**Floating quadcopter that carries fishing bait out to sea**

**Who and why**
- Surf anglers want a baited line placed beyond casting range, from a beach, alone.
- We sell through tackle dealers, who must be able to explain, fit and swap things at the counter.

**What it must do**
- Carry up to 4 kg of bait and line 500 m out, drop it and return on one charge.
- Fly 0.38 h (23 minutes) without bait, at an average of 280 W.
- Hang the load close under the middle of the craft. Drop it on command, on lost signal and on low battery.
- Send a live picture, from level ahead to straight down.

**Sea and beach**
- Salt water, sand, sun and hard landings.
- Electronics and battery protected to IP67.
- It floats after a ditching, even with the electronics and battery compartments flooded.

**Limits**
- No more than 3 kg ready to fly, without bait.
- With propellers off, it fits a 550 x 550 mm case.
- Battery and propellers change by hand, without tools.
- One action from outside cuts all power.

**Must fit**
- The pack our dealers stock: 22.2 V, 5,000 mAh, 162 x 45 x 42 mm, about 650 g, XT90 plug.

**Volume and money**
- 300 a year.
- Material and labour: 1,200 euros at most.
- Tooling: 25,000 euros in all.

**The maker**
- A small plastics workshop with two assemblers.
- It has neither the room nor the staff to laminate composites.

---

**What the flight asks of each rotor**

I budget 2,371 g with the battery, but adding up the pieces gives an estimate of 2.77 kg, so I size for that. With 4 kg of bait the craft weighs 6.77 kg, or 1.69 kgf per rotor.

Four 15 inch (381 mm) propellers have 0.114 m² of disc each. Empty hover ideally takes 4 x 6.8^1.5 / √(2 x 1.225 x 0.114) = 134 W. The brief's 280 W therefore needs an overall efficiency of 0.48, which leaves little for motor losses. The pack holds 22.2 x 5 = 111 Wh, which lasts 0.396 h at 280 W.

Thirteen inch propellers would need 15/13 of the power, 323 W, and give only 0.34 h. Larger ones save power but need more torque. The 380 rpm/V motor makes 20 x 60/(2π x 380) = 0.50 N m at 20 A, where I estimate 2.3 kgf at 7,000 rpm. Full load then needs 0.50 x 1.69/2.3 = 0.37 N m, against 0.35 continuous and 0.5 peak. That leaves too little in hand for gusts, as the check below shows; 17 inch propellers would need 0.42 N m, a still heavier motor and a wider hull.

The motors stand 396 mm apart, which leaves 15 mm between tips. The motors drive the propellers directly. Each shaft runs in two stainless 4 x 9 x 4 mm bearings, and the coated windings may run wet.

**A wet hull with two dry chambers**

A single sealed hull would depend on the long seam round four arms, and one leak would reach everything. Instead the hull drains, and two chambers stay dry: the electronics on the deck under a canopy, and the battery bay in the belly. Foam fills the rooms between.

The canopy's 3 mm gasket is squeezed to 2 mm, because its 13 captive nuts stand 2 mm proud as stops. Leads enter the electronics chamber through five potted cups and a potted riser, so water in one chamber does not reach the other. Two foam strips beside the pack, the closed spars and the closed hub add lift when both chambers flood.

**Skins the workshop can make, stiffened by carbon it can buy**

A carbon monocoque would be lightest, but the maker cannot laminate. Injection moulds for two shells some 455 mm across would use up the tooling money. I choose ASA formed from 2 mm sheet, about 1.5 mm thick on average, with 3° of draft. Seal faces and motor seats are routed afterwards, so they do not depend on formed thickness.

ASA alone is too soft for the arms. A plain skin box 36 x 33 x 1.5 mm has an EI of about 2 GPa x 33,600 mm⁴ = 67 N m². A stock 20 x 20 x 1 mm carbon tube, at some 70 GPa, has 70 GPa x 4,585 mm⁴ = 321 N m². Each arm gets one, 228 mm long.

At 22.6 N of thrust the moment at a spar's inner end is 22.6 x 0.264 = 6.0 N m. Even if the tube took all of it, the stress would be 6,000/458 = 13 MPa. Two 0.5 mm stainless gussets carry this moment across the middle as 290 N of push and pull. A printed nylon hub sets the angles. The motor sits 17 mm off the spar's line; the closed tube takes that twist, and a printed mount in each pod ties the motor's screws to it.

The upper shell laps over the lower one. Adhesive fills the lap, and 37 rivets hold it.

**Hanging 4 kg under a belly that must open**

A central hook would sit on the battery hatch. A hook at one side, 50 mm off centre, would tip the craft with 39 x 0.05 = 2 N m. So a cord sling crosses under the belly: one end is tied to a fixed eye, and a ring at the other hangs on a 4 mm stainless pin. The line rides near the middle.

The pin spans a 3 mm slot, so 39 N bends it with only 39 x 3/4 = 29 N mm. The servo never carries the load, only the pin's friction: 22 N x 10 mm = 0.22 N m, against 0.5 rated and 1.5 stall. An 80° swing moves the pin 2 x 10 x sin 40° = 12.9 mm. It needs 8 mm to free the ring.

**Looking ahead and down**

The camera hangs under the nose in a sealed housing, directly on a micro servo. Less than 30 g at most 20 mm from the axis needs 0.006 N m; the servo gives 0.07. Its lead leaves along the tilt axis, so tilting only twists it.

**What is handled on the beach**

With propellers on, the craft sweeps 777 mm and cannot enter the case. Each propeller therefore stays on a hub that spins onto an M6 stud. Silver hubs have right-hand threads and gold hubs left-hand ones, so drag tightens both, and a dealer can explain it by colour.

The pack is strapped to a tray and plugged in while the bay is empty. The tray goes straight up, and two thumb screws draw it onto stops that squeeze a 6 mm sponge seal to 3.6 mm. Nothing slides on the seal.

A looped XT90 plug at the stern carries the battery current; pulling it cuts everything. It lies 50 mm below deck level, so it is under water when the craft floats. A printed collar closes in its socket, and a moulded rubber boot covers the plug and snaps onto the collar.

Foam legs take landings. They are 58 mm across, nearly as wide as the pods above them, because they also help to float the craft. Their hard cores end 9 mm above the ground, below the camera, which comes down to 12.5 mm part-way through its tilt, and the thumb screws at 17.8 mm.

**Power and signals**

Main leads of 12 AWG run plus beside minus through the riser to a power board aft. Four fused branches feed 40 A speed controllers in the arms. Each lies against a slotted aluminium plate that sheds its heat and unscrews for service. The satellite receiver sits in the nose, about 190 mm ahead of the battery leads. Release, tilt and video plug into sealed M8 sockets from outside.

**Processes at 300 a year**

Large skins are vacuum formed. Nylon brackets, mounts and hatch are powder printed without tools. Flat metal and most foam are laser cut, and nuts, hubs and adapters turned. Only the leg caps and the boot justify small moulds. Motors, propellers, spars, servos and most electronics are bought.

**Order of assembly**

1. Fit nuts, foam, sockets and bay roof into the lower shell.
2. Bond the spar frame. Build and wire the upper shell upside down, with the frame and motors in it.
3. Push the leads up through the deck, then glue and rivet the shells. Screw on the legs and the speed controllers' plates from below.
4. Pot the leads. Fit the deck electronics and the canopy.
5. Screw on release and camera, load the battery, and spin on the propellers. The bridge plug and its boot go on last.

The hull does not reopen. Motor screws are reached through holes under each removable leg.

**Check against the brief**

- 4 kg: not met safely. Thrust is 4 x 2.3 / 6.77 = 1.36 times the weight, a thin margin in wind, where the trade asks about 2, and torque is 5 % above the continuous rating. A gust could bring craft and bait down on someone, so before release stronger rotors must give at least 2 x (6.77 + 0.25) / 4 = 3.5 kgf each, counting 0.25 kg for heavier motors, and weight, floating, flight time and vibration must be worked out again.
- 500 m and back: to be tested. Two minutes loaded at about 1.1 kW and two empty take some 46 of 111 Wh.
- 0.38 h at 280 W: to be tested, and likely to be missed; only 4 % of the pack is spare, and the heavier motors raise the efficiency needed from 0.48 to 134 x (3.02/2.77)^1.5 / 280 = 0.54. By my estimate of 2.3 kgf at 0.50 N m and 733 rad/s, the shafts alone then take 4 x 0.50 x 733 x (3.02/4/2.3)^1.5 = 276 W. Weight must fall or more efficient propellers be found. The flight controller also turns home at 21.6 V, before the pack is empty.
- Load near the middle: met; the sling's two ends hang 44 and 50 mm either side of it. Drop on command, lost signal and low battery: to be tested.
- Picture from level to straight down: the tilt is met, 0 to 90°. When level, the hull's chin hides what lies more than about 13° above the lens. The picture's range is to be tested.
- IP67: to be tested.
- Floating with both chambers flooded: to be tested. With legs 41 mm across I estimate only 77 g in hand in the sea and 9 g in fresh water, and the heavier motors add 250 g. At 58 mm the four legs hold 249 cm³ more foam, which weighs 37 g and lifts a further 249 x (1.025 - 0.15) = 218 g in the sea. That gives 295 g in hand, of which the heavier motors leave 45 g for the main fuse and a stiffer frame. In fresh water it gives 221 g, 29 g too little for those motors, so at least 29/(1 - 0.15) = 34 cm³ more foam must go in, plus what the fuse and the stiffer frame need.
- Salt, sand, sun and hard landings: to be tested.
- 3 kg: not met once the rotors are strong enough. I estimate 2.77 kg as it stands, 17 % over my own budget. Plastic skins on a carbon frame cost that. If the 120 g motors grow in step with their thrust, they add 4 x 120 x (3.5/2.3 - 1) = 250 g. That makes 2.77 + 0.25 = 3.02 kg before the fuse and a stiffer frame, so weight must be saved elsewhere, first in the skins.
- Case: met; the airframe is 455 x 458 mm over its rivet heads, against 550 x 550.
- Stock pack: met, with 0.8 mm free on each side, 3.1 mm in length and 3 mm above its strap.
- Changes by hand: met. Spare propellers are sold on hubs of their own, because fitting a bare one to a hub takes a hex key. One action cuts power: to be tested. One pull is meant to take boot and plug off together, out of the water only; how hard it is must be tried.
- 300 a year with two assemblers, 1,200 euros and tooling: not costed. Formed skins, printed parts and stock carbon are chosen to serve them, but parts, hours and tools must be added up before release.
- Swaps at the dealer's counter: open. Propellers, pack, release and camera come off from outside, but a motor or speed controller must be unsoldered. Dealers must be asked whether they can do that; if not, sealed plugs must replace those joints.

Vibration is the main open risk. I estimate a twisting mode near 85 Hz, between empty hover at 64 Hz and loaded hover at 100 Hz, and the first arm bending mode also begins near 100 Hz. The propellers must be balanced, stiffer spars and motor mounts must lift both modes clear of the hover speeds, and a tap test must settle it. There is no main fuse, and the pack has no protection board; the flight controller watches its voltage. A short in the main leads could start a fire, so before release a main fuse must go into the plus lead, close behind the battery socket. It must blow before the main leads overheat, yet it, the branch fuses and the 90 A plugs must bear the stronger rotors' bursts of about 4 x 20 x (3.5/2.3)^1.5 = 150 A. The stronger rotors, stiffer frame, extra foam and fuse are not in the model yet: it still has the 120 g motors, and it lacks the main fuse.

design.py (build123d, millimetres) builds the pieces and their assembly, and ends with product, the parts list, where each made piece names the folder of its shop programs. Its other words: bodies: what moves as one, the first standing still; joins: how the copies of a body hold; joints: a tree, each at 0 in the pose drawn; loops: pins that close a linkage; cables: drawn only; order: each copy with the way it comes from, and how far; show: about six seconds of the product at work; set: formed after fitting; in_place: wound, tied or threaded where it sits; yearly: how many are made in a year; spec: the ratings, loads, sizes and flows of such a product; drives: what moves each axis; tools: tool points with their payload; balances: it walks, flies, swims or balances. Part 1 of 3:

FILE: design.py
"""Floating bait-drop quadcopter with 15 inch propellers. The nose points to -y; the feet stand on z = 0."""

import functools
import math

from build123d import *


# ---------------------------------------------------------------- hull
MOTOR_XY = 198  # 396 between neighbours, 560 across
POD_R = 29.5
WAIST_X, TAIL_Y = 79, 109
STERN, STERN_ROOT_X, STERN_R = (36, 129), 62, 18  # the middle of the tail, behind the dome
ARM_ANGLE, ARM_W, ARM_Y0 = 42, 36, -3  # the arm's middle line crosses x = 0 at ARM_Y0
ELBOW_X, ELBOW_ANGLE = 203, 66
NOSE_ANGLE, NOSE_R = 21.5, 34
CHEEK_R, WAIST_R, ELBOW_R, TAIL_R, NECK_R = 24, 30, 20, 60, 12
WALL = 1.5
BAND_Z, LEDGE_Z, DECK_Z = 70, 87, 100
CEILING_Z = DECK_Z - WALL
LEDGE_W, DRAFT = 5.5, 3
EDGE_R, BAND_R, ROOT_R, POCKET_R = 4, 3, 1, 2
FLOOR_Z, RIM_Z, LAP_GAP = 67, 84.7, 0.3  # the lower shell inside the band: the draft leads its rim in, and the ledge stops it
BOSS_D, BOSS_Z = 41, 58
CHIN_Z, CHIN_R = 45, 12
CHIN = [(0, -222), (32, -186), (38, -160)]
BELLY_W, BELLY_L, BELLY_Z, BELLY_R = 78, 228, 31, 12
MOUTH_W, MOUTH_L, MOUTH_R = 54, 192, 5
HOLD_SIZE, HOLD_R, VENT_PLATE, VENT_SCREW_PITCH = (70, 21), 5, (90, 23, 0.8), 81  # the opening under each speed controller and its joints, and its cover
DRIVER_D = 6.5  # under each motor screw
VENT_L, VENT_W, VENT_PITCH, VENT_COUNT = 16, 4, 8, 8
DRAIN_D = 4
DRAINS = [(0, -168.5, CHIN_Z), (56, 80, FLOOR_Z), (-56, 80, FLOOR_Z)]
BED = 0.3  # sealant under the rivets' heads, the bridge socket and its collar, which sit on the free side of a formed skin
RIVET_Z, RIVET_D, RIVET_HEAD, RIVET_CROWN = 77, 3.2, 6.6, 1.6
RIVET_HOLE, RIVET_FLOAT = RIVET_D + 0.1, RIVET_D + 1  # in the lower shell, and in the upper one, which takes up the scatter between the two
ARM_RIVETS = [(87, 47), (129, 87), (171, 125), (208, 165), (209, 225), (166, 173), (127, 136), (79, 110)]
BODY_RIVETS = [(48, -171), (22, STERN[1])]

# ---------------------------------------------------------------- frame: four carbon spars between two plates, with a motor mount on each
SPAR, SPAR_T, SPAR_R, SPAR_U = 20, 1, 2, (18, 246)
GLUE_LINE, GUSSET_T, GUSSET_U, GUSSET_NOTCH = 0.1, 0.5, 48, (26, 22)
SPAR_Z = CEILING_Z - GUSSET_T - 2 * GLUE_LINE - SPAR
NODE_T, NODE_TOP, NODE_INSET, NODE_PLAY, NODE_PLUG = 1.2, 1.5, 8.2, 0.3, 16

# ---------------------------------------------------------------- canopy
SKIN, CANOPY_GAP, CANOPY_X, SKIRT_Z = 1.5, 0.5, 80, 88.5
GASKET_T, GASKET_GAP = 3, 2  # closed-cell foam, squeezed by a third
FLANGE_Z = DECK_Z + GASKET_GAP + SKIN
DOME_X, DOME_Y, DOME_HIP_Y, DOME_ANGLE, DOME_DRAFT = 57.5, (-204, 87), -86, 19.5, 22
CROWN_Z, CROWN_R, CAMBER_R = 131, 900, 200
GILL_DEPTH, STEP_DRAFT, STEP_REACH, DIAMOND_H = 1.6, 30, 6, 1.1
SPINE_X, GILL_ANGLE, GILL_Y = 9, 23, (10, 32, 54)  # where the kite's edge and the rib's two edges leave the spine
DIAMOND = [(4, -184), (33, -119), (6, -28)]
SCREW_X, SCREW_Y0, SCREW_PITCH = 65, -34, 54
CANOPY_SCREWS = [(0, -214)] + [(s * x, y) for x, y in [(43.4, -141), (64, -87), *[(SCREW_X, SCREW_Y0 + k * SCREW_PITCH) for k in range(3)], (26, 95)] for s in (1, -1)]
CONE_D, CONE_H, SUNK_HEAD = 9, 2.4, (6.7, 1.86)  # the blue cone washer, and the head of ISO 10642 M3 in it
GASKET_IN, GASKET_OUT = 6, 4.6  # from the line of screws
NUT_D, NUT_HEAD, BLIND_HEAD, BLIND_DEPTH, BLIND_THREAD = 5, (6.5, 1.2), (8, 9), 8.5, 6.5
BLIND_TAIL_D, BLIND_FLANGE_T = 5.4, 1.2  # behind its flange the blind nut is slim, but too wide for its hole
PROUD_BARREL, SUNK_BARREL = WALL + GASKET_GAP, WALL - 0.2
BREATHER_D, BREATHER_Z, MEMBRANE = 3, 114, (9, 0.3)

# ---------------------------------------------------------------- battery bay, and the ways into the dry chambers
LINER, ROOF_INSET, ROOF_FLANGE = 1.2, 2, 7
ROOF_Z, ROOF_TOP = FLOOR_Z + WALL + GLUE_LINE, 77
TOWER_W, TOWER_Y, TOWER_R, TOWER_TOP = 62, (52, 107), 8, 95  # the roof's raised end, over the plugs
RISER_AT, RISER_D, RISER_BORE, RISER_TOP, RISER_FLANGE, RISER_GAP = (-8.5, 76), 18, 15, 103.5, 1.5, 0.2
GROMMET_HOLE, GROMMET_BORE, GROMMET_LIP = 9, 7, 1.2
MAIN_D, LEAD_D, PAIR_D = 4.4, 2.4, 2.5  # 12 AWG; 16 AWG and the jacketed leads; two thin cores side by side
RISER_POT_Z, RISER_LEADS = 103, [(3, -2, MAIN_D), (-2.5, 1.5, MAIN_D), (2.5, 4.5, PAIR_D)]  # the level of its resin; plus, minus and the lamp's pair, from its axis
BAY_BREATHER_AT = (18, 66)
CUP_D, CUP_BORE, CUP_DEPTH, CUP_FLOOR, CUP_FLANGE, CUP_PCD = 12, 9.6, 8, 1.5, (16, 1.2), 4.2
ESC_CUP, AUX_CUP = (46, 10), (44, -86)
PLUG_W, PLUG_T, POLE_X, POST_D = 21, 10, 5.5, 8  # XT90
SOCKET_FLANGE, SOCKET_FLANGE_R, SOCKET_SCREW_X, SOCKET_HOLE = (41, 13, 4.2), 4, 16, 3.1  # XT90 panel socket
SOCKET_H, POST_L, PLUG_H, PLUG_GRIP, SOCKET_AT, BRIDGE_Z = 14, 8, 9, 9, (-13, 84.5, 83), 50
OUTLETS = {"release": (54, 46), "video": (42, -126), "tilt": (-53, -100)}
M8_D, M8_BODY, M8_L, M8_NUT, M8_PLUG = 8, (11, 7.5), 10, 2, (10, 22, 5)  # sealed M8 socket and plug
LAMP_AT, BUZZER_AT, BUZZER_D, BUZZER_H = (20, 11), (-36, 66), 12, 7.5  # the lamp from the middle of the bridge socket

# ---------------------------------------------------------------- collar and boot round the bridge plug, which lies under water when the craft floats
COLLAR_D, COLLAR_BORE, COLLAR_H, COLLAR_T, COLLAR_RIM = 27, 24.4, 21, 1.2, 0.9
EAR_H, EAR_PILOT = 13.5, 7.8  # the two blind bosses for the socket's screws; the boot stops on them
GROOVE_L, BARB_H, BARB_BACK, BARB_LAND = 3, 0.7, 1, 1
BOOT_T, CUFF_D, CUFF_L, BOOT_END_R, BOOT_END_Z = 1, 30.4, 5.5, 12.8, 26.5
BEAD_GRIP, LAND_GRIP, BEAD_LEAD = 0.8, 0.5, 0.8  # the boot is drawn as moulded: the collar stretches it by so much a side, at its bead and over the barb

# ---------------------------------------------------------------- battery on its hatch
PACK_L, PACK_W, PACK_H, PACK_Y, PACK_SLACK = 162, 45, 42, -10, 1.8
STRAP_W, STRAP_T, PAD_T, PAD_GAP, PAD_L, PAD_PITCH = 20, 1.2, 3, 2.2, 50, 100
HATCH_W, HATCH_L, HATCH_T, HATCH_R = 66, 222, 1.6, 12
FENCE_INSET, FENCE_T, FENCE_H, STOP_H = 2.2, 1.5, 38, 8
END_H, END_L, END_WINDOW = 30, 10, (32, 17)  # the fence's low ends, which pass under the battery's plug
TRUSS_L, TRUSS_Z, TRUSS_BAYS, TRUSS_BAR = 160, (5.5, 32), 6, 2.5  # the opening in each of its sides, and the bars across that
CROSS_RIB, CROSS_RIB_PITCH = (62, 1.6, 4), 30
GUIDE_PLAY, GUIDE_H, GUIDE_Y, GUIDE_X = 0.5, (6, 16), 84, 20
THUMB_Y, THUMB_HOLE, GRIP_X, GRIP_L, GRIP_H = 104, 4.2, 9, 40, 5
SEAL_T, SEAL_GAP, SEAL_W = 6, 3.6, 4  # soft closed-cell EPDM sponge of the 25 kPa grade, squeezed by 40 percent at the stops
HATCH_Z = BELLY_Z - SEAL_GAP - HATCH_T
PACK_Z = HATCH_Z + HATCH_T + PAD_GAP

# ---------------------------------------------------------------- electronics on the deck: heavy current aft, the compasses forward
TRAY_T, TRAY_RIM, POST_H, POST_BOSS = 1.2, (1.5, 3.8), 5.6, 6.8
BOARD_W, BOARD_L, BOARD_T, BOARD_R, BOARD_Y, BOARD_HOLES = 66, 84, 1.6, 3, 12, (58, 76)
BOARD_Z = DECK_Z + POST_H
ESC_PAD_X, ESC_PAD_Y, ESC_PAD_SPREAD = 28.5, 3.5, (11.5, 4.5)  # on the board: plus and minus, fore and aft of ESC_PAD_Y
MINUS_PAD, PLUS_PAD = (-11, 33), (-1, 33)
BOARD_PLUGS = {"controller": (-12, -37), "servos": (2, -37), "video": (13, -37)}
FC_SIZE, FC_Y, DAMPER, DAMPER_T = (55, 38, 16), -68, 12, 3
FC_Z, FC_SOCKET_Z, FC_SOCKET_PITCH, FC_SOCKET_DEPTH = DECK_Z + DAMPER_T, 11, 6.4, 3
GPS_D, GPS_H, GPS_Y = 36, 9, -148
RX_SIZE, RX_AT, AERIAL_L = (18, 34, 9), (-41, -62), 26
ESC_SIZE, ESC_U, ESC_PAD_PITCH = (50, 20, 8.7), 165, 30
PHASE_U, PHASE_V = 255, 1.5  # the grommet beside each motor, along and across its arm

# ---------------------------------------------------------------- rotors
ROTORS = {"front right": (-1, -1, 1, -36), "rear right": (-1, 1, -1, -37), "rear left": (1, 1, 1, -70), "front left": (1, -1, -1, 49)}  # side in x and y, sense, blade angle
MOTOR_D, MOTOR_H, MOTOR_PCD, FOOT_H = 46, 24, 25, 4.5
SHAFT_D, BEARING_D, BEARING_W, BEARING_Z = 4, 9, 4, (2.5, 15)  # 684
STATOR_D, STATOR_Z, STATOR_H, SLOTS, MAGNETS = 40, 9.8, 8, 18, 24
TUBE_D, COIL_R, TOOTH_W, PHASE_Z = 13, (11, 18.4), 1.8, 6.4
RING_Z, RING_H, SPOKES = 9, 12, 5
FLUX_RING_H, RING_T, BELL_SPIGOT = 10.5, 1.4, (0.8, 1.1)  # the steel ring behind the magnets, and the bell's spigot in it
SLEEVE_X, SLEEVE_W, SLEEVE_T, LUG_GROOVES = 18.5, 9, 4, (2.2, 4.4)
DISC_D, DISC_T, DISC_BORE, DISC_WINDOW = 34, 1.5, 8, 17
HUB_D, HUB_H, HUB_PCD, HUB_CHAMFER, ADAPTER_T = 18, 9.5, 12, 0.4, 3.5
STUD_D, STUD_L, RELIEF_D, RELIEF_W, PILOT_DEPTH = 6, 9, 4.6, 2, 1.5
M2_CLEAR, M2_BORE, M2_SINK = 2.2, 4.2, 2.2
ROOT_L, ROOT_W, ROOT_T, PROP_HOLE, TIP_R = 26, 19, 4.2, 3.2, 4
ADAPTER_Z = DECK_Z + MOTOR_H
HUB_Z = ADAPTER_Z + ADAPTER_T
PROP_Z = HUB_Z + HUB_H
# Blade rows: radius, leading and trailing edge across, their heights, thickness, thickness at the edges.
BLADE = [(ROOT_L / 2, ROOT_W / 2, -ROOT_W / 2, ROOT_T / 2, ROOT_T / 2, ROOT_T, ROOT_T), (21, 10.5, -10.5, 4.2, 1.6, 4.2, 3.2), (32, 13, -14, 9.4, 0.8, 3.9, 1.5),
         (45, 15, -19, 12.8, 0.6, 3.4, 1), (60, 15, -23, 13.2, 0.8, 3, 0.9), (80, 14.5, -24.5, 12.2, 1.4, 2.7, 0.9), (110, 13.5, -22, 10.2, 3, 2.3, 0.9),
         (140, 12.5, -17, 9, 4.4, 1.9, 0.9), (170, 11, -12, 8.4, 5.4, 1.5, 0.9), (190.5, 8.5, -8, 8.2, 6.3, 1.3, 0.9)]

# ---------------------------------------------------------------- legs and foam
LEG_D, LEG_H, CAP_D = 58, 47, 42
SPIGOT_D, SPIGOT_L, SPIGOT_DRAFT = 16, 38, 0.5  # in a hard landing its end meets the ground before the camera or the hatch's screws do
CAP_T, CAP_DRAFT, CAP_RIBS, CAP_BOSS_D, CAP_SINK, LEG_PLATE_D = 1.7, 1, 8, 6.6, 0.4, 31
CORE_T, CORE_INSET, NOSE_FOAM_T, NOSE_FOAM_Y = 18, 8.5, 9, (-220, -145)
POD_FOAM_D, POD_FOAM_T = DISC_D, 25
CHIN_FOAM = [(6, -205), (25, -184), (27, -172)]
BAY_FOAM, BAY_FOAM_Z = (196, 33, 8), 35  # a strip on each side wall of the battery bay, clear of its mouth

# ---------------------------------------------------------------- bait release
MOUNT_T, MOUNT_PITCH, PLATE_T, NUT_PLATE_T, CLINCH_D = 2.5, 14, 1.5, 1, 4.2
MOUNT_Z = FLOOR_Z - MOUNT_T
PIN_D, PIN_HEAD_D, PIN_X, PIN_Z, PIN_Y, PIN_L, PIN_HEAD_L = 4, 7, 50, 44.5, -22, 28.5, 10
SERVO_SIZE, SERVO_X, SERVO_Z, SERVO_SHAFT, SERVO_HOLES = (36, 40, 20), PIN_X + 4.5, 53.5, 10, (48, 10)  # standard servo
TAB_X, TAB_T = SERVO_X + 8, 2.5
CRANK_R, CRANK_SWING, LINK_L, LINK_T, LINK_W, HORN_X, HORN_T = 10, 40, 20, 1.5, 9, PIN_X - 1.5, 3.4
BUSH_D, BUSH_BORE, BUSH_L, LINK_BORE, PIN_BORE = 4.6, 3.1, 1.8, 4.7, 4.4
CLEVIS_Y, CLEVIS_W, CLEVIS_GAP, CLEVIS_Z, CLEVIS_LEAD = (-16, 6.5), 9.4, 3, 39, 1.2
CRANK_Z = SERVO_Z - CRANK_R * math.cos(math.radians(CRANK_SWING))
CRANK_Y = PIN_Y - math.sqrt(LINK_L**2 - (CRANK_Z - PIN_Z) ** 2)
SERVO_Y = CRANK_Y - CRANK_R * math.sin(math.radians(CRANK_SWING))
RELEASE_MOUNTS, RIB = [(57, 19, 90), (61, -73, 0)], (3.5, 5)
RING_R, RING_WIRE = 8.2, 1.6
RING_AT = PIN_Z + PIN_D / 2 + RING_WIRE / 2 - RING_R
SEAT_R, SEAT_Z, SEAT_WALL = RING_R + RING_WIRE / 2 + 0.3, PIN_Z - 3, 1.5
EYE_X, EYE_AT, EYE_R, EYE_BORE, EYE_T = -53.5, (-44, 37), 6, 4.5, 5
SLING_D, SLING_Z, BIGHT = 2, 1.2, (0, 56)

# ---------------------------------------------------------------- camera
CAM_Y, CAM_Z = -134, 32
CAM_W, CAM_L, LENS_D, LENS_L = 19, 12, 14, 9
CASE_W, CASE_Y, HOOD_D, HOOD_Y, WINDOW_D = 24, (-8, 9), 19, -17, 16
SPLINE_D, SPLINE_FLAT, SPLINE_X = 4.8, 4, (-14, -10.7)
MICRO_SIZE, MICRO_X, MICRO_SHAFT, MICRO_HOLES, MICRO_TAB_X = (23.5, 12, 22.5), -19, 5.5, 28, -22.5  # micro servo
STUB_D, STUB_L, PIVOT_D, PIVOT_BORE, CHEEK_X, CHEEK_T = 5.7, 3.6, 8, 6, 12.5, 3
WELL_D, WELL_L, VIDEO_D = 3.8, 4.7, 2  # the stub's potting well round the video lead
VTX_SIZE, VTX_Z, VTX_HOLES, VTX_BOSS = (7, 28, 20), 21, 20, 3
VTX_X = CHEEK_X + CHEEK_T + VTX_BOSS

CLEAR_M3, PILOT_29, PILOT_22, PRINT_PLAY, PAINT = 3.4, 2.3, 1.7, 0.3, 0.02
UP = (Align.CENTER, Align.CENTER, Align.MIN)
DOWN = (Align.CENTER, Align.CENTER, Align.MAX)
CORNERS = [rotor[:2] for rotor in ROTORS.values()]
CUPS = [*[(sx * ESC_CUP[0], sy * ESC_CUP[1], 0 if sx > 0 else 180) for sx, sy in CORNERS], (*AUX_CUP, 0)]
NUT_PLATES = [*RELEASE_MOUNTS, (EYE_X, 0, 90), (0, CAM_Y, 0)]


# ================================================================ layout
def tan(angle):
    return math.tan(math.radians(angle))


def polar(r, angle, at=(0, 0)):
    return at[0] + r * math.cos(math.radians(angle)), at[1] + r * math.sin(math.radians(angle))


def tip_radius(setback, half_angle):
    """The radius that shortens a point by setback."""
    return setback / (1 / math.sin(math.radians(half_angle)) - 1)


def heading(a, b):
    return math.degrees(math.atan2(b[1] - a[1], b[0] - a[0]))


def on_arm(u, v=0, sx=1, sy=1):
    """The point u along an arm and v across it, toward the nose or the tail."""
    x, y = polar(v, ARM_ANGLE + 90, polar(u, ARM_ANGLE, (0, ARM_Y0)))
    return sx * x, sy * y


def arm_place(u, z, sx, sy):
    return Location((*on_arm(u, 0, sx, sy), z), (0, 0, heading(on_arm(0, 0, sx, sy), on_arm(1, 0, sx, sy))))


def motor_place(sx, sy, z=DECK_Z):
    """On a motor's axis, with x toward its grommet."""
    axis = (sx * MOTOR_XY, sy * MOTOR_XY)
    return Location((*axis, z), (0, 0, heading(axis, on_arm(PHASE_U, PHASE_V, sx, sy))))


def motor_holes(sx, sy, z=DECK_Z):
    return [motor_place(sx, sy, z) * Pos(*polar(MOTOR_PCD / 2, 45 + 90 * k)) for k in range(4)]


def mount_holes(plates=NUT_PLATES):
    return [polar(s * MOUNT_PITCH / 2, turn, (x, y)) for x, y, turn in plates for s in (1, -1)]


def vent_screws(z):
    return [arm_place(ESC_U + s * VENT_SCREW_PITCH / 2, z, *corner) for corner in CORNERS for s in (1, -1)]


def front(point):
    return point[0], -point[1]


def both_sides(half):
    """A closed outline from its +x half, given from the nose to the tail."""
    return [*half, *[(-x, y) for x, y in reversed(half) if x]]


def near(vertices, point):
    return [v for v in vertices if math.dist((abs(v.X), v.Y), point) < 0.01]


def inset(face, by):
    return Face(face.outer_wire().offset_2d(-by)) if by else face


def rounded(half, radii):
    """A symmetric outline with a radius at each corner."""
    with BuildSketch() as sketch:
        Polygon(*both_sides(half), align=None)
        for corner, r in zip(half, radii):
            fillet(near(sketch.vertices(), corner), r)
    return sketch.face()


def oblong(width, ys, radius):
    return rounded([(width / 2, y) for y in ys], (radius, radius))


@functools.cache
def hull_plan():
    """The outline of the band: nose, four arms that meet their pods off centre, waist and tail."""
    def edge(x, side):
        return x, ARM_Y0 + x * tan(ARM_ANGLE) + side * ARM_W / 2 / math.cos(math.radians(ARM_ANGLE))

    root, elbow, cheek, neck = edge(WAIST_X, -1), edge(ELBOW_X, -1), edge(WAIST_X - 1.5, 1), edge(MOTOR_XY - 5, 1)
    tip, tail = polar(35, ELBOW_ANGLE, elbow), ((TAIL_Y - edge(0, 1)[1]) / tan(ARM_ANGLE), TAIL_Y)
    nose, quarter = (0, -cheek[1] - cheek[0] / tan(NOSE_ANGLE)), (STERN_ROOT_X, TAIL_Y)
    with BuildSketch() as sketch:
        Polygon(*both_sides([nose, *map(front, (cheek, neck, tip, elbow, root)), root, elbow, tip, neck, tail, quarter, STERN]), align=None)
        with GridLocations(2 * MOTOR_XY, 2 * MOTOR_XY, 2, 2):
            Circle(POD_R)
        fillet([v for v in sketch.vertices() if abs(math.dist((abs(v.X), abs(v.Y)), (MOTOR_XY, MOTOR_XY)) - POD_R) < 0.01 and abs(v.Y) < MOTOR_XY - 5], NECK_R)
        for corner, r in ((nose, NOSE_R), (front(cheek), CHEEK_R), (root, WAIST_R), (front(root), WAIST_R), (elbow, ELBOW_R), (front(elbow), ELBOW_R),
                          (tail, TAIL_R), (quarter, STERN_R), (STERN, STERN_R)):
            fillet(near(sketch.vertices(), corner), r)
    return sketch.face()


@functools.cache
def rivet_seats():
    """For each rivet, the plane under its head; z points out of the band."""
    spots = [(0, -2 * MOTOR_XY), *[(s * x, y) for x, y in BODY_RIVETS for s in (1, -1)], *[(sx * x, sy * y) for sx, sy in CORNERS for x, y in ARM_RIVETS]]
    band, seats = inset(hull_plan(), (RIVET_Z - BAND_Z) * tan(DRAFT)), []
    rim = band.outer_wire()
    for spot in spots:
        at = rim.closest_points(Vertex(*spot, 0))[0]
        along = min(rim.edges(), key=lambda e: e.distance_to(at)).tangent_at(at)
        out = along.cross(Vector(0, 0, 1)) * (-1 if band.is_inside(at + along.cross(Vector(0, 0, 1))) else 1)
        hollow = max(0, *((rim.closest_points(Vertex(*(at + along * s * RIVET_HEAD / 2)))[0] - at).dot(out) for s in (1, -1)))
        seats.append(Plane(at + out * hollow + Vector(0, 0, RIVET_Z), x_dir=along, z_dir=out + Vector(0, 0, tan(DRAFT))))
    return seats


def bridge_seat():
    """The outside of the belly's rear wall."""
    return Plane((0, BELLY_L / 2 - (FLOOR_Z - BRIDGE_Z) * tan(DRAFT), BRIDGE_Z), x_dir=(1, 0, 0), z_dir=(0, 1, -tan(DRAFT)))


def bay_wall(side):
    """The inside of a side wall of the belly, at the lower edge of its foam; y points up the wall."""
    x = BELLY_W / 2 - WALL - (FLOOR_Z - BAY_FOAM_Z) * tan(DRAFT)
    return Plane((side * x, 0, BAY_FOAM_Z), x_dir=(0, -side, 0), z_dir=(-side, 0, tan(DRAFT)))


def lamp_seat():
    """The inside of the belly's rear wall, above the bridge socket."""
    return bridge_seat().location * Pos(LAMP_AT[0], -LAMP_AT[1], -WALL)


def breather_seat():
    """The outside of the dome's rear wall."""
    return Plane((0, DOME_Y[1] - (BREATHER_Z - FLANGE_Z) * tan(DOME_DRAFT), BREATHER_Z), x_dir=(1, 0, 0), z_dir=(0, 1, tan(DOME_DRAFT)))


# ================================================================ formed skins
def mound(plan, z_plan, z0, z1, draft, radius=0):
    """A drafted block from z0 to its rounded end at z1, which has the outline plan at height z_plan."""
    way = 1 if z1 > z0 else -1
    with BuildPart() as part:
        extrude(Pos(0, 0, z0) * inset(plan, way * (z0 - z_plan) * tan(draft)), amount=abs(z1 - z0), dir=(0, 0, way), taper=draft)
        if radius:
            fillet(part.faces().sort_by(Axis.Z)[-1 if way > 0 else 0].edges(), radius)
    return part.part


def roots(part, z):
    """The edges along which walls rise from the flat at height z."""
    flats = [f for f in part.faces().filter_by(Plane.XY) if abs(f.center().Z - z) < 0.001]
    return [e for f in flats for wire in f.inner_wires() for e in wire.edges()]


@functools.cache
def upper_form(w, foot=BAND_Z):
    """The upper shell as a solid, w inside its outer face."""
    with BuildPart() as part:
        add(mound(inset(hull_plan(), w), BAND_Z, foot, LEDGE_Z - w, DRAFT, BAND_R - w))
        add(mound(inset(hull_plan(), LEDGE_W + w), LEDGE_Z, RIVET_Z, DECK_Z - w, DRAFT, EDGE_R - w))
        fillet(roots(part, LEDGE_Z - w), ROOT_R + w)
    return part.part


def deck_holes():
    """x, y and diameter of each hole in the deck."""
    holes = [*[(*at, NUT_D + 0.1) for at in CANOPY_SCREWS], *[(x, y, CUP_D + PRINT_PLAY) for x, y, _ in CUPS], (*RISER_AT, RISER_D + 2 * RISER_GAP)]
    for sx, sy in CORNERS:
        holes += [(sx * MOTOR_XY, sy * MOTOR_XY, DISC_BORE), (*on_arm(PHASE_U, PHASE_V, sx, sy), GROMMET_HOLE), *[(at.position.X, at.position.Y, CLEAR_M3) for at in motor_holes(sx, sy)]]
    return holes


def make_upper_shell():
    with BuildPart() as part:
        add(upper_form(0))
        add(upper_form(WALL, BAND_Z - 1), mode=Mode.SUBTRACT)
        add([Pos(x, y, CEILING_Z - 1) * Solid.make_cylinder(d / 2, WALL + 1) for x, y, d in deck_holes()], mode=Mode.SUBTRACT)
        with Locations(*rivet_seats()):
            Cylinder(RIVET_FLOAT / 2, 8, mode=Mode.SUBTRACT)
    return part.part


def belly_plan():
    return oblong(BELLY_W, (-BELLY_L / 2, BELLY_L / 2), BELLY_R)


def mouth_plan():
    return oblong(MOUTH_W, (-MOUTH_L / 2, MOUTH_L / 2), MOUTH_R)


@functools.cache
def lower_form(w, top=RIM_Z):
    """The lower shell as a solid, w inside its outer face: a tray with chin, belly and four leg bosses."""
    pockets = [(rounded(CHIN, [2 * CHIN_R, CHIN_R, CHIN_R]), CHIN_Z), (belly_plan(), BELLY_Z)]
    pockets += [(Face(Wire.make_circle(BOSS_D / 2, Plane((sx * MOTOR_XY, sy * MOTOR_XY, 0)))), BOSS_Z) for sx, sy in CORNERS]
    with BuildPart() as part:
        add(mound(inset(hull_plan(), (RIM_Z - BAND_Z) * tan(DRAFT) + WALL + LAP_GAP + w), RIM_Z, top, FLOOR_Z + w, DRAFT, BAND_R - w))
        for plan, z in pockets:
            add(mound(inset(plan, w), FLOOR_Z, RIVET_Z, z + w, DRAFT, EDGE_R - w))
        fillet(roots(part, FLOOR_Z + w), POCKET_R + w)
    return part.part


def floor_holes():
    """x, y, height of the outer face and diameter of each upright hole in the lower shell."""
    return [*[(*at, FLOOR_Z, CLEAR_M3) for at in mount_holes()], *[(*at, FLOOR_Z, M8_D + 0.2) for at in OUTLETS.values()], *[(*at, DRAIN_D) for at in DRAINS],
            *[(sx * MOTOR_XY, sy * MOTOR_XY, BOSS_Z, CLEAR_M3) for sx, sy in CORNERS], *[(*at.position, DRIVER_D) for corner in CORNERS for at in motor_holes(*corner, BOSS_Z)],
            *[(*at.position, NUT_D + 0.1) for at in vent_screws(FLOOR_Z)], *[(0, s * THUMB_Y, BELLY_Z, NUT_D + 0.1) for s in (1, -1)]]


def wall_holes():
    """Place on the belly's rear wall, and diameter, of the holes for the bridge socket's posts and screws and for the lamp."""
    return [*[(s * x, 0, d) for x, d in ((POLE_X, POST_D + 0.2), (SOCKET_SCREW_X, CLEAR_M3)) for s in (1, -1)], (LAMP_AT[0], -LAMP_AT[1], 5.1)]


def make_lower_shell():
    with BuildPart() as part:
        add(lower_form(0))
        add(lower_form(WALL, RIM_Z + 1), mode=Mode.SUBTRACT)
        with BuildSketch(Plane.XY.offset(BELLY_Z)):
            add(mouth_plan())
        extrude(amount=WALL + 1, mode=Mode.SUBTRACT)
        with BuildSketch(Plane.XY.offset(FLOOR_Z)):
            with Locations(*[arm_place(ESC_U, 0, *corner) for corner in CORNERS]):
                RectangleRounded(*HOLD_SIZE, HOLD_R)
        extrude(amount=WALL + 1, mode=Mode.SUBTRACT)
        add([Pos(x, y, z) * Solid.make_cylinder(d / 2, WALL + 1) for x, y, z, d in floor_holes()], mode=Mode.SUBTRACT)
        for x, y, d in wall_holes():
            with Locations(bridge_seat()), Locations((x, y)):
                Cylinder(d / 2, 6, mode=Mode.SUBTRACT)
        with Locations(*rivet_seats()):
            Cylinder(RIVET_HOLE / 2, 12, mode=Mode.SUBTRACT)
    return part.part


def make_vent_plate():
    """Takes a speed controller's heat to the air. With it off, the controller and the joints at both its ends lie open."""
    with BuildPart() as part:
        with BuildSketch():
            RectangleRounded(*VENT_PLATE[:2], 5)
            with GridLocations(VENT_PITCH, 0, VENT_COUNT, 1):
                SlotOverall(VENT_L, VENT_W, rotation=90, mode=Mode.SUBTRACT)
            with GridLocations(VENT_SCREW_PITCH, 0, 2, 1):
                Circle(CLEAR_M3 / 2, mode=Mode.SUBTRACT)
        extrude(amount=VENT_PLATE[2])
    return part.part


# ================================================================ frame
def make_spar():
    """A length of stock carbon tube. Its ends are bonded shut, so that it floats."""
    with BuildPart() as part:
        with BuildSketch(Plane.YZ):
            with Locations((0, SPAR / 2)):
                RectangleRounded(SPAR, SPAR, SPAR_R)
                RectangleRounded(SPAR - 2 * SPAR_T, SPAR - 2 * SPAR_T, SPAR_R - SPAR_T, mode=Mode.SUBTRACT)
        extrude(amount=SPAR_U[1] - SPAR_U[0])
    return part.part


def spar_plug(length):
    """The hollow spigot that is bonded into a spar's end; it points along +x."""
    side = SPAR - 2 * SPAR_T - NODE_PLAY
    with BuildPart() as part:
        with BuildSketch(Plane.YZ):
            with Locations((0, SPAR / 2)):
                RectangleRounded(side, side, NODE_T + 0.4)
                RectangleRounded(side - 2 * NODE_T, side - 2 * NODE_T, 0.4, mode=Mode.SUBTRACT)
        extrude(amount=length)
        chamfer(part.faces().sort_by(Axis.X)[-1].outer_wire().edges(), 0.4)
    return part.part


def make_spar_hub():
    """Sets the four spars at their angles, and shuts their inner ends. Both its rims are bonded to the gussets, so that it floats too."""
    corners = [on_arm(SPAR_U[0], side * SPAR / 2) for side in (-1, 1)]
    with BuildPart() as part:
        with BuildSketch():
            Polygon(*both_sides([*map(front, corners[::-1]), *corners]), align=None)
            offset(amount=-NODE_T, mode=Mode.SUBTRACT)
        extrude(amount=SPAR)
        with Locations(*[arm_place(SPAR_U[0], 0, *corner) for corner in CORNERS]):
            add(spar_plug(NODE_PLUG / 2))
    return part.part


def gusset_plan():
    ends = [on_arm(GUSSET_U, side * (SPAR / 2 - 1)) for side in (-1, 1)]
    x, y = GUSSET_NOTCH
    return rounded([(0, -y), *map(front, ends[::-1]), (x, 0), *ends, (0, y)], [12, 2, 2, 12, 2, 2, 12])


def make_gusset():
    """One above and one below the spars: they carry the arms' bending across the middle."""
    with BuildPart() as part:
        extrude(gusset_plan(), amount=GUSSET_T, dir=(0, 0, 1))
    return part.part


def make_motor_mount_ccw():
    """A box that fills the top of a pod and ties the motor's four screws to the spar. Origin on the motor's axis, x along the arm."""
    arm = arm_place(0, 0, 1, 1)
    axis = (arm.inverse() * Pos(MOTOR_XY, MOTOR_XY)).position
    here, root, height = Pos(-axis) * arm.inverse(), SPAR_U[1] - axis.X, CEILING_Z - SPAR_Z
    with BuildSketch() as plan:
        add(here * inset(hull_plan(), NODE_INSET))
        with Locations((root, 0)):
            Rectangle(3 * POD_R, 3 * POD_R, align=(Align.MIN, Align.CENTER), mode=Mode.INTERSECT)
    with BuildPart() as part:
        extrude(plan.face(), amount=height, dir=(0, 0, 1))
        chamfer([e for e in part.faces().sort_by(Axis.Z)[-1].edges() if e.center().X > root + 0.01], NODE_T)
        extrude(Pos(0, 0, NODE_T) * inset(plan.face(), NODE_T), amount=height - NODE_T - NODE_TOP, dir=(0, 0, 1), mode=Mode.SUBTRACT)
        Cylinder(DISC_D / 2 + 0.5, NODE_T, align=UP, mode=Mode.SUBTRACT)
        Cylinder(DISC_BORE / 2, height, align=UP, mode=Mode.SUBTRACT)
        with Locations(*[here * hole for hole in motor_holes(1, 1, 0)]):
            Cylinder(CLEAR_M3 / 2, height, align=UP, mode=Mode.SUBTRACT)
        with Locations((PHASE_U - axis.X, PHASE_V - axis.Y)):
            Cylinder(GROMMET_HOLE / 2 + 1.6, height, align=UP, mode=Mode.SUBTRACT)
        with Locations(Location((root, -axis.Y, 0), (0, 0, 180))):
            add(spar_plug(NODE_PLUG))
    return part.part


def make_motor_mount_cw():
    with BuildPart() as part:
        add(make_motor_mount_ccw())
        mirror(about=Plane.XZ, mode=Mode.REPLACE)
    return part.part


# ================================================================ canopy
def crown(drop):
    """All that lies under the dome's doubly curved top, lowered by drop."""
    x, y = CANOPY_X, MOTOR_XY + POD_R
    poles = [[(i * x, j * y, CROWN_Z - drop - (2 * i * i - 1) * x * x / (2 * CAMBER_R) - (2 * j * j - 1) * y * y / (2 * CROWN_R)) for j in (-1, 0, 1)] for i in (-1, 0, 1)]
    return Solid.extrude(Face.make_bezier_surface(poles), (0, 0, -CROWN_Z / 2))


def dome(side, drop, radius):
    """The dome, its walls moved in by side and its top lowered by drop."""
    apex = (0, DOME_HIP_Y - DOME_X / tan(DOME_ANGLE))
    plan = rounded([apex, (DOME_X, DOME_HIP_Y), (DOME_X, DOME_Y[1])], [tip_radius(DOME_Y[0] - apex[1], DOME_ANGLE), 40, 18])
    with BuildPart() as part:
        add(mound(inset(plan, side / math.cos(math.radians(DOME_DRAFT))), FLANGE_Z, DECK_Z - 5, CROWN_Z + 1, DOME_DRAFT))
        add(crown(drop), mode=Mode.INTERSECT)
        fillet(part.faces().sort_by(Axis.Z)[-1].edges(), radius)
    return part.part


def on_crown(x, y):
    """The plane that touches the crown above x, y."""
    return Plane((x, y, CROWN_Z - y * y / (2 * CROWN_R) - x * x / (2 * CAMBER_R)), x_dir=(1, 0, -x / CAMBER_R), z_dir=(x / CAMBER_R, y / CROWN_R, 1))


def step(outline, seat, w, draft):
    """A block with sloped sides through outline, square to seat; it reaches well above and below the crown. A negative draft gives a recess."""
    with BuildPart() as part:
        with BuildSketch(seat.offset(-w - STEP_REACH)):
            Polygon(*[(x - seat.origin.X, y - seat.origin.Y) for x, y in outline], align=None)
            offset(amount=STEP_REACH * tan(draft) - 0.3, kind=Kind.INTERSECTION)
            offset(amount=0.3 - w * tan(math.copysign(45, draft) - draft / 2))
        extrude(amount=2 * STEP_REACH, taper=draft)
    return part.part


def gill(y0, y1, w):
    """The +x recess between two slanted lines that leave the spine at y0 and y1; without y1 it runs out at the tail."""
    reach = DOME_X + 8
    run = (reach - SPINE_X) / tan(GILL_ANGLE)
    rear = [(reach, y1 - run), polar((y1 - y0) * math.sin(math.radians(GILL_ANGLE)), GILL_ANGLE, (SPINE_X, y0))] if y1 else [(reach, TAIL_Y), (SPINE_X, TAIL_Y)]
    return step([(SPINE_X, y0), (reach, y0 - run), *rear], on_crown(DOME_X / 2, y0 - run / 3), w, -STEP_DRAFT)


@functools.cache
def canopy_form(w, foot=SKIRT_Z, reach=CANOPY_X):
    """The canopy as a solid, w inside its outer face: a skirted flange, the dome, and on it the kite, a rib each side and the diamond."""
    shoulder = EDGE_R - w
    with BuildPart() as relief:
        add(dome(w + 0.5, w, shoulder))
        for y0, y1 in (GILL_Y[:2], (GILL_Y[2], None)):
            strip = gill(y0, y1, w)
            add([strip, strip.mirror(Plane.YZ)], mode=Mode.SUBTRACT)
    with BuildPart() as diamond:
        add(step(both_sides(DIAMOND), on_crown(0, DIAMOND[1][1]), w, STEP_DRAFT))
        add(crown(w - DIAMOND_H), mode=Mode.INTERSECT)
    with BuildPart() as part:
        add(mound(inset(hull_plan(), LEDGE_W - CANOPY_GAP - SKIN + w), LEDGE_Z, foot, FLANGE_Z - w, DRAFT, EDGE_R + 1 - w))
        Box(2 * reach, 4 * MOTOR_XY, 4 * CROWN_Z, mode=Mode.INTERSECT)
        add(dome(w, w + GILL_DEPTH, shoulder))
        fillet(roots(part, FLANGE_Z - w), ROOT_R + w)
        add(relief.part)
        add(diamond.part)
    return part.part


def make_canopy():
    with BuildPart() as part:
        add(canopy_form(0))
        add(canopy_form(SKIN, SKIRT_Z - 1, CANOPY_X + 1), mode=Mode.SUBTRACT)
        with Locations(*[(x, y, FLANGE_Z) for x, y in CANOPY_SCREWS]):
            Cylinder(CLEAR_M3 / 2, 5, mode=Mode.SUBTRACT)
        with Locations(breather_seat()):
            Cylinder(BREATHER_D / 2, 5, mode=Mode.SUBTRACT)
    return part.part


# ================================================================ propeller
def blade_rows(count=24):
    """The blade's rows at even steps, on smooth curves through BLADE."""
    slopes = [[0] * 7] + [[(b - a) / (q[0] - p[0]) for a, b in zip(p, q)] for p, q in zip(BLADE, BLADE[2:] + BLADE[-1:])]
    rows = []
    for i in range(count + 1):
        r = BLADE[0][0] + (BLADE[-1][0] - BLADE[0][0]) * i / count
        k = min(sum(row[0] <= r for row in BLADE) - 1, len(BLADE) - 2)
        h = BLADE[k + 1][0] - BLADE[k][0]
        t = (r - BLADE[k][0]) / h
        ends = list(zip(BLADE[k], BLADE[k + 1], slopes[k], slopes[k + 1]))[1:]
        rows.append((r, *[(1 + 2 * t) * (1 - t) ** 2 * a + t * (1 - t) ** 2 * h * p + t * t * (3 - 2 * t) * b + t * t * (t - 1) * h * q for a, b, p, q in ends]))
    return rows


def aerofoil(sense, r, lead, trail, z_lead, z_trail, thick, land):
    """A flat-bottomed section, thickest at a third of its chord."""
    def at(s, rise):
        return r, sense * (lead + (trail - lead) * s), z_lead + (z_trail - z_lead) * s + rise

    marks = [0, 0.06, 0.16, 0.33, 0.55, 0.78, 1]
    back = Edge.make_spline([at(s, land / 2 + (thick - land) * f) for s, f in zip(marks, (0, 0.45, 0.82, 1, 0.86, 0.5, 0))], parameters=marks)
    under = [at(1, land / 2), at(1, -land / 2), at(0, -land / 2), at(0, land / 2)]
    return Face(Wire([back, *(Edge.make_line(a, b) for a, b in zip(under, under[1:]))]))


def propeller(sense):
    """A stock 15 x 5.5 inch carbon propeller, balanced, with the usual root: a 4 mm bore between two holes 12 mm apart."""
    (inner, lead_in, trail_in, *_), (tip, lead_out, trail_out, *_) = BLADE[-2:]
    edges = [(inner, lead_in + 1), (tip + 0.1, lead_out + 0.2), (tip + 0.1, trail_out - 0.2), (inner, trail_in - 1)]
    with BuildPart() as blade:
        loft([aerofoil(sense, *row) for row in blade_rows()])
        with BuildSketch():  # the tip's two corners are rounded off
            with Locations((tip, 0)):
                Rectangle(4 * TIP_R, 2 * ROOT_W)
            with BuildSketch(mode=Mode.SUBTRACT) as outline:
                Polygon(*[(r, sense * y) for r, y in edges], align=None)
                fillet(outline.vertices().group_by(Axis.X)[-1], TIP_R)
        extrude(amount=3 * ROOT_T, mode=Mode.SUBTRACT)
    with BuildPart() as part:
        Box(ROOT_L, ROOT_W, ROOT_T, align=UP)
        with PolarLocations(0, 2):
            add(blade.part)
        Cylinder(SHAFT_D / 2, ROOT_T, align=UP, mode=Mode.SUBTRACT)
        with PolarLocations(HUB_PCD / 2, 2):
            Cylinder(PROP_HOLE / 2, ROOT_T, align=UP, mode=Mode.SUBTRACT)
    return part.part


def make_propeller_ccw():
    return propeller(1)


def make_propeller_cw():
    return propeller(-1)


def make_hub():
    """Spins onto the adapter's stud; the silver one has a right-hand thread, the gold one a left-hand thread."""
    with BuildPart() as part:
        Cylinder(HUB_D / 2, HUB_H, align=UP)
        chamfer(part.edges().filter_by(GeomType.CIRCLE), HUB_CHAMFER)
        Cylinder(STUD_D / 2, HUB_H, align=UP, mode=Mode.SUBTRACT)
        with PolarLocations(HUB_PCD / 2, 2):
            Cylinder(1.5, HUB_H, align=UP, mode=Mode.SUBTRACT)
    return part.part


def adapter_profile():
    """Radius and height from the tip to the foot: the pilot in the propeller's bore, the M6 stud, its relief and the flange."""
    tip, stud, top = SHAFT_D / 2 - 0.05, ADAPTER_T + STUD_L, ADAPTER_T + HUB_H + ROOT_T
    return [(tip - 0.4, top), (tip, top - 0.4), (tip, stud), (STUD_D / 2 - 0.7, stud), (STUD_D / 2, stud - 0.7), (STUD_D / 2, ADAPTER_T + RELIEF_W), (RELIEF_D / 2, ADAPTER_T + RELIEF_W),
            (RELIEF_D / 2, ADAPTER_T), (HUB_D / 2 - 0.2, ADAPTER_T), (HUB_D / 2, ADAPTER_T - 0.2), (HUB_D / 2, 0)]


def turned(profile):
    """A round piece from its outline of radii and heights."""
    with BuildPart() as part:
        with BuildSketch(Plane.XZ):
            Polygon(*profile, align=None)
        revolve(axis=Axis.Z)
    return part.part


def make_adapter():
    profile = adapter_profile()
    with BuildPart() as part:
        add(turned([(0, profile[0][1]), *profile, (0, 0)]))
        Cylinder(SHAFT_D / 2, PILOT_DEPTH, align=UP, mode=Mode.SUBTRACT)
        with Locations((0, 0, ADAPTER_T)), PolarLocations(HUB_PCD / 2, 4):
            CounterBoreHole(M2_CLEAR / 2, M2_BORE / 2, M2_SINK, ADAPTER_T)
    return part.part


# ================================================================ motor, a bought 4008 outrunner
def make_motor_base():
    with BuildPart() as part:
        Cylinder(9, FOOT_H, align=UP)
        with PolarLocations(MOTOR_PCD / 2, 4, 45):
            Box(9, 9, FOOT_H, align=UP)
        for side in (1, -1):
            with PolarLocations(15.5, 4, 45 + side * 13):
                Box(4, 4.4, FOOT_H, align=UP)
            with PolarLocations(19.5, 4, 45 + side * 13):
                Box(5, 4.4, RING_Z - 2, align=UP)
        for z in LUG_GROOVES:
            add(Pos(0, 0, z) * ring(MOTOR_D, MOTOR_D - 3, 0.4), mode=Mode.SUBTRACT)
        Cylinder(TUBE_D / 2, BEARING_Z[1] + BEARING_W, align=UP)
        Cylinder(BEARING_D / 2 - 0.7, MOTOR_H, align=UP, mode=Mode.SUBTRACT)
        Cylinder(BEARING_D / 2, BEARING_Z[0] + BEARING_W, align=UP, mode=Mode.SUBTRACT)
        with Locations((0, 0, BEARING_Z[1])):
            Cylinder(BEARING_D / 2, BEARING_W, align=UP, mode=Mode.SUBTRACT)
        with PolarLocations(MOTOR_PCD / 2, 4, 45):
            Cylinder(1.5, FOOT_H, align=UP, mode=Mode.SUBTRACT)
    return part.part


def make_motor_stator():
    with BuildPart() as part:
        with BuildSketch(Plane.XY.offset(STATOR_Z)):
            Circle(STATOR_D / 2)
            Circle(COIL_R[1] + 0.3, mode=Mode.SUBTRACT)
            with PolarLocations(STATOR_D / 2, SLOTS, 180 / SLOTS):
                Rectangle(5, 1.6, mode=Mode.SUBTRACT)
            with PolarLocations(sum(COIL_R) / 2, SLOTS):
                Rectangle(COIL_R[1] - COIL_R[0] + 2, TOOTH_W)
            Circle(COIL_R[0] - 0.3)
            Circle(TUBE_D / 2, mode=Mode.SUBTRACT)
        extrude(amount=STATOR_H)
    return part.part


def make_motor_winding():
    with BuildPart() as part:
        with BuildSketch(*[Plane.YZ.rotated((0, 0, 360 * k / SLOTS)).offset(COIL_R[0]) for k in range(SLOTS)]):
            with Locations((0, STATOR_Z + STATOR_H / 2)):
                SlotOverall(STATOR_H + 3.6, 3.7, rotation=90)
                Rectangle(TOOTH_W, STATOR_H, mode=Mode.SUBTRACT)
        extrude(amount=COIL_R[1] - COIL_R[0])
        add(turned([(10, STATOR_Z - 2.6), (13, STATOR_Z - 2.6), (13, STATOR_Z - 1), (10, STATOR_Z - 1)]))  # the ring of joints between the coils
        with Locations((SLEEVE_X, 0, PHASE_Z)):
            Box(SLEEVE_X - 12, 8, 2.6, align=(Align.MAX, Align.CENTER, Align.CENTER))  # the ends of the three leads
    return part.part

def make_motor_sleeve():
    """The black sleeve in which the three leads bend down to their grommet."""
    reach = math.dist(on_arm(PHASE_U, PHASE_V), (MOTOR_XY, MOTOR_XY))
    with BuildPart() as part:
        with BuildLine(Plane.XZ) as way:
            Line((SLEEVE_X, PHASE_Z), (reach - PHASE_Z, PHASE_Z))
            RadiusArc((reach - PHASE_Z, PHASE_Z), (reach, 0), PHASE_Z)
        with BuildSketch(Plane.YZ.offset(SLEEVE_X)):
            with Locations((0, PHASE_Z)):
                SlotOverall(SLEEVE_W, SLEEVE_T)
                SlotOverall(SLEEVE_W - 1.4, SLEEVE_T - 1.4, mode=Mode.SUBTRACT)
        sweep(path=way.line)
        split(bisect_by=Plane.XY.offset(GROMMET_LIP))
    return part.part


def make_motor_bell():
    r, top, seam = MOTOR_D / 2, RING_Z + RING_H, RING_Z + FLUX_RING_H
    lip, foot = r - RING_T - BELL_SPIGOT[0], seam - BELL_SPIGOT[1]
    with BuildPart() as part:
        add(turned([(SHAFT_D / 2, MOTOR_H), (HUB_D / 2, MOTOR_H), (r - 2, top + 1.2), (r, top), (r, seam), (r - RING_T, seam), (r - RING_T, foot), (lip, foot), (lip, top - 1), (HUB_D / 2, MOTOR_H - 2.2),
                    (HUB_D / 2, MOTOR_H - 4.2), (2.7, MOTOR_H - 4.2), (2.7, BEARING_Z[1] + BEARING_W), (SHAFT_D / 2, BEARING_Z[1] + BEARING_W)]))
        with BuildSketch(Plane.XY.offset(top - 1.5)) as windows:
            Circle(r - 2.4)
            Circle(HUB_D / 2 + 1, mode=Mode.SUBTRACT)
            with PolarLocations(r / 2, SPOKES):
                Rectangle(r, 4, mode=Mode.SUBTRACT)
            fillet(windows.vertices(), 2)
        extrude(amount=6, mode=Mode.SUBTRACT)
        with PolarLocations(HUB_PCD / 2, 4):
            Cylinder(1, MOTOR_H, align=UP, mode=Mode.SUBTRACT)
    return part.part


def make_motor_flux_ring():
    """Soft steel: it closes the magnets' circuit."""
    return ring(MOTOR_D, MOTOR_D - 2 * RING_T, FLUX_RING_H)


def make_motor_magnets():
    r = MOTOR_D / 2 - RING_T
    with BuildPart() as part:
        with BuildSketch(Plane.XY.offset(STATOR_Z - 0.5)):
            Circle(r)
            Circle(STATOR_D / 2 + 0.35, mode=Mode.SUBTRACT)
            with PolarLocations(r - 1.4, MAGNETS):
                Rectangle(2, 1, mode=Mode.SUBTRACT)
        extrude(amount=STATOR_H + 1)
    return part.part


def make_motor_shaft():
    r, clip = SHAFT_D / 2, BEARING_Z[0]
    return turned([(0, 0.6), (r, 0.6), (r, clip - 0.65), (1.6, clip - 0.65), (1.6, clip), (r, clip), (r, MOTOR_H), (r - 0.02, MOTOR_H), (r - 0.02, MOTOR_H + 1), (r - 0.3, MOTOR_H + 1.3), (0, MOTOR_H + 1.3)])


def make_backing_disc():
    with BuildPart() as part:
        with BuildSketch():
            Circle(DISC_D / 2)
            Circle(DISC_WINDOW / 2, mode=Mode.SUBTRACT)
            with PolarLocations(DISC_D / 2, 4):
                Circle(6.5, mode=Mode.SUBTRACT)
            with PolarLocations(MOTOR_PCD / 2, 4, 45):
                Circle(CLEAR_M3 / 2, mode=Mode.SUBTRACT)
        extrude(amount=DISC_T)
    return part.part


# ================================================================ legs and foam
def make_leg_cap():
    """A moulded, ribbed cup under the pod. Its screw is reached, and it drains, through the spigot that carries the foam leg."""
    r, s, boss, top = CAP_D / 2, SPIGOT_D / 2, CAP_BOSS_D / 2, BOSS_Z - LEG_H
    lean, taper = top * tan(CAP_DRAFT), SPIGOT_L * tan(SPIGOT_DRAFT)
    with BuildPart() as part:
        with BuildSketch(Plane.XZ) as section:
            Polygon((CLEAR_M3 / 2, CAP_SINK), (CLEAR_M3 / 2 + lean, top), (boss, top), (boss + lean, CAP_T), (r - CAP_T, CAP_T), (r - CAP_T + lean, top), (r - lean, top), (r, 0),
                    (s, 0), (s - taper, -SPIGOT_L), (s - CAP_T + taper, -SPIGOT_L), (s - CAP_T, 0), (boss, 0), (boss - 0.3, CAP_SINK), align=None)
            for corner, radius in (((r - CAP_T, CAP_T), 0.6), ((r - lean, top), 0.9), ((s - taper, -SPIGOT_L), 0.5)):
                fillet(near(section.vertices(), corner), radius)
        revolve(axis=Axis.Z)
        with BuildSketch(Plane.XY.offset(CAP_T)):
            with PolarLocations((r + 1.6) / 2, CAP_RIBS, 180 / CAP_RIBS):
                Rectangle(r - 4, 1.2)
        extrude(amount=top - CAP_T, taper=CAP_DRAFT / 2)
        with PolarLocations(s - 3, CAP_RIBS):
            Cone(1, 1.1, CAP_T, align=UP, mode=Mode.SUBTRACT)
    return part.part


def notched_disc(d):
    """Leaves the way to the four motor screws free."""
    with BuildSketch() as sketch:
        Circle(d / 2)
        with PolarLocations(d / 2, 4, 45):
            SlotCenterToCenter(d - MOTOR_PCD, DRIVER_D + 0.5, mode=Mode.SUBTRACT)
    return sketch.face()


def make_leg_plate():
    """Carries the nut for the leg's screw, and spreads a knock on the leg over the floor of its boss."""
    with BuildPart() as part:
        extrude(notched_disc(LEG_PLATE_D), amount=PLATE_T)
        Cylinder(CLINCH_D / 2, PLATE_T, align=UP, mode=Mode.SUBTRACT)
    return part.part


def make_leg():
    return ring(LEG_D, SPIGOT_D, LEG_H)


def make_pod_foam():
    with BuildPart() as part:
        extrude(notched_disc(POD_FOAM_D), amount=POD_FOAM_T)
    return part.part


@functools.cache
def foam_plans():
    """The rooms between the spars: nose, the two sides of the waist, tail."""
    with BuildSketch() as sketch:
        add(inset(hull_plan(), CORE_INSET))
        Rectangle(2 * (WAIST_X - CORE_INSET) - 1, 4 * MOTOR_XY, mode=Mode.INTERSECT)
        with Locations(*[arm_place(0, 0, *corner) for corner in CORNERS]):
            Rectangle(MOTOR_XY, SPAR + 2 * GLUE_LINE, align=(Align.MIN, Align.CENTER), mode=Mode.SUBTRACT)
        add([inset(gusset_plan(), -1), inset(tower_plan(), -LINER - 1)], mode=Mode.SUBTRACT)
        with Locations(*[cup[:2] for cup in CUPS]):
            Circle(CUP_D / 2 + 0.5, mode=Mode.SUBTRACT)
    return sketch.faces()


def foam_block(plan):
    """With the spars, the legs and the battery bay, these blocks float the craft at about deck level."""
    with BuildPart() as part:
        extrude(plan, amount=CORE_T, dir=(0, 0, 1))
    return part.part


def make_foam_core():
    return foam_block(foam_plans().sort_by(Axis.Y)[0])


def make_waist_foam():
    return foam_block(foam_plans().sort_by(Axis.X)[-1])


def make_tail_foam():
    return foam_block(foam_plans().sort_by(Axis.Y)[-1])


def make_nose_foam():
    tip, rear = NOSE_FOAM_Y
    apex = tip - (NOSE_R - 7) / tip_radius(1, NOSE_ANGLE)
    with BuildPart() as part:
        extrude(rounded([(0, apex), ((rear - apex) * tan(NOSE_ANGLE), rear)], [NOSE_R - 7, 4]), amount=NOSE_FOAM_T, dir=(0, 0, 1))
    return part.part


def make_chin_foam():
    with BuildPart() as part:
        extrude(rounded(CHIN_FOAM, [4, 6, 6]), amount=FLOOR_Z - CHIN_Z, dir=(0, 0, 1))
    return part.part


def make_bay_foam():
    """Fills the room beside the pack, so that the craft still floats with both its chambers flooded."""
    length, height, thickness = BAY_FOAM
    with BuildPart() as part:
        with BuildSketch():
            RectangleRounded(length, height, 2, align=(Align.CENTER, Align.MIN))
        extrude(amount=thickness)
    return part.part


# ================================================================ dry chambers
def tower_plan():
    return oblong(TOWER_W, TOWER_Y, TOWER_R)


@functools.cache
def roof_form(w, over=0):
    """What lies inside the bay's roof and under its flange, grown by w; over widens and lowers it."""
    with BuildPart() as part:
        extrude(Pos(0, 0, ROOF_Z + w) * inset(belly_plan(), -ROOF_FLANGE - over), amount=w + 1 + over, dir=(0, 0, -1))
        add(mound(inset(belly_plan(), ROOF_INSET - w), ROOF_Z, ROOF_Z - 0.5, ROOF_TOP - LINER + w, DRAFT, ROOT_R * 2 + w))
        add(mound(inset(tower_plan(), -w), ROOF_TOP, ROOF_Z, TOWER_TOP - LINER + w, DRAFT, ROOT_R * 2 + w))
        fillet(roots(part, ROOF_Z + w) + roots(part, ROOF_TOP - LINER + w), ROOT_R * 2 - w)
    return part.part


def make_bay_roof():
    with BuildPart() as part:
        add(roof_form(LINER))
        add(roof_form(0, 1), mode=Mode.SUBTRACT)
        with Locations((*RISER_AT, TOWER_TOP)):
            Cylinder(RISER_D / 2 + RISER_GAP, 2 * LINER, align=DOWN, mode=Mode.SUBTRACT)
        with Locations((*BAY_BREATHER_AT, TOWER_TOP)):
            Cylinder(BREATHER_D / 2, 2 * LINER, align=DOWN, mode=Mode.SUBTRACT)
    return part.part


def socket_screws():
    return [(SOCKET_AT[0], SOCKET_AT[1] + s * SOCKET_SCREW_X) for s in (1, -1)]


def make_riser():
    """A duct from the battery bay up through the deck. The leads are potted on its floor, so that either chamber floats the craft if the other leaks. Two pillars carry the battery's socket.
    Both its seams are filleted with sealant from above, where they can be seen."""
    top = TOWER_TOP - LINER - GLUE_LINE
    with BuildPart() as part:
        with BuildSketch(Plane.XY.offset(top)):
            with Locations(RISER_AT):
                Circle(RISER_D / 2 + 5)
            with Locations(SOCKET_AT[:2]):
                RectangleRounded(RISER_D, 2 * SOCKET_SCREW_X + POST_BOSS, 3)
        extrude(amount=-RISER_FLANGE)
        with Locations((*RISER_AT, top)):
            Cylinder(RISER_D / 2, RISER_TOP - top, align=UP)
        chamfer(part.edges().sort_by(Axis.Z)[-1], 0.7)
        with Locations(*[(*at, SOCKET_AT[2]) for at in socket_screws()]):
            Cylinder(POST_BOSS / 2 - 0.1, top - SOCKET_AT[2], align=UP)
            Cylinder(PILOT_29 / 2, 7, align=UP, mode=Mode.SUBTRACT)
        with Locations((*RISER_AT, top - RISER_FLANGE)):
            Cylinder(RISER_BORE / 2, RISER_TOP, align=UP, mode=Mode.SUBTRACT)
        with BuildSketch(Plane.XY.offset(RISER_POT_Z - CUP_DEPTH)):
            with Locations(RISER_AT):
                add(riser_plan(RISER_D / 2, 0.1))
        extrude(amount=CUP_FLOOR)
    return part.part


def riser_plan(r, play):
    """A disc round the three leads."""
    with BuildSketch() as sketch:
        Circle(r)
        for x, y, d in RISER_LEADS:
            with Locations((x, y)):
                Circle(d / 2 + play, mode=Mode.SUBTRACT)
    return sketch.face()


def make_riser_potting():
    with BuildPart() as part:
        extrude(riser_plan(RISER_BORE / 2 - 0.02, 0), amount=CUP_DEPTH - CUP_FLOOR, dir=(0, 0, -1))
    return part.part
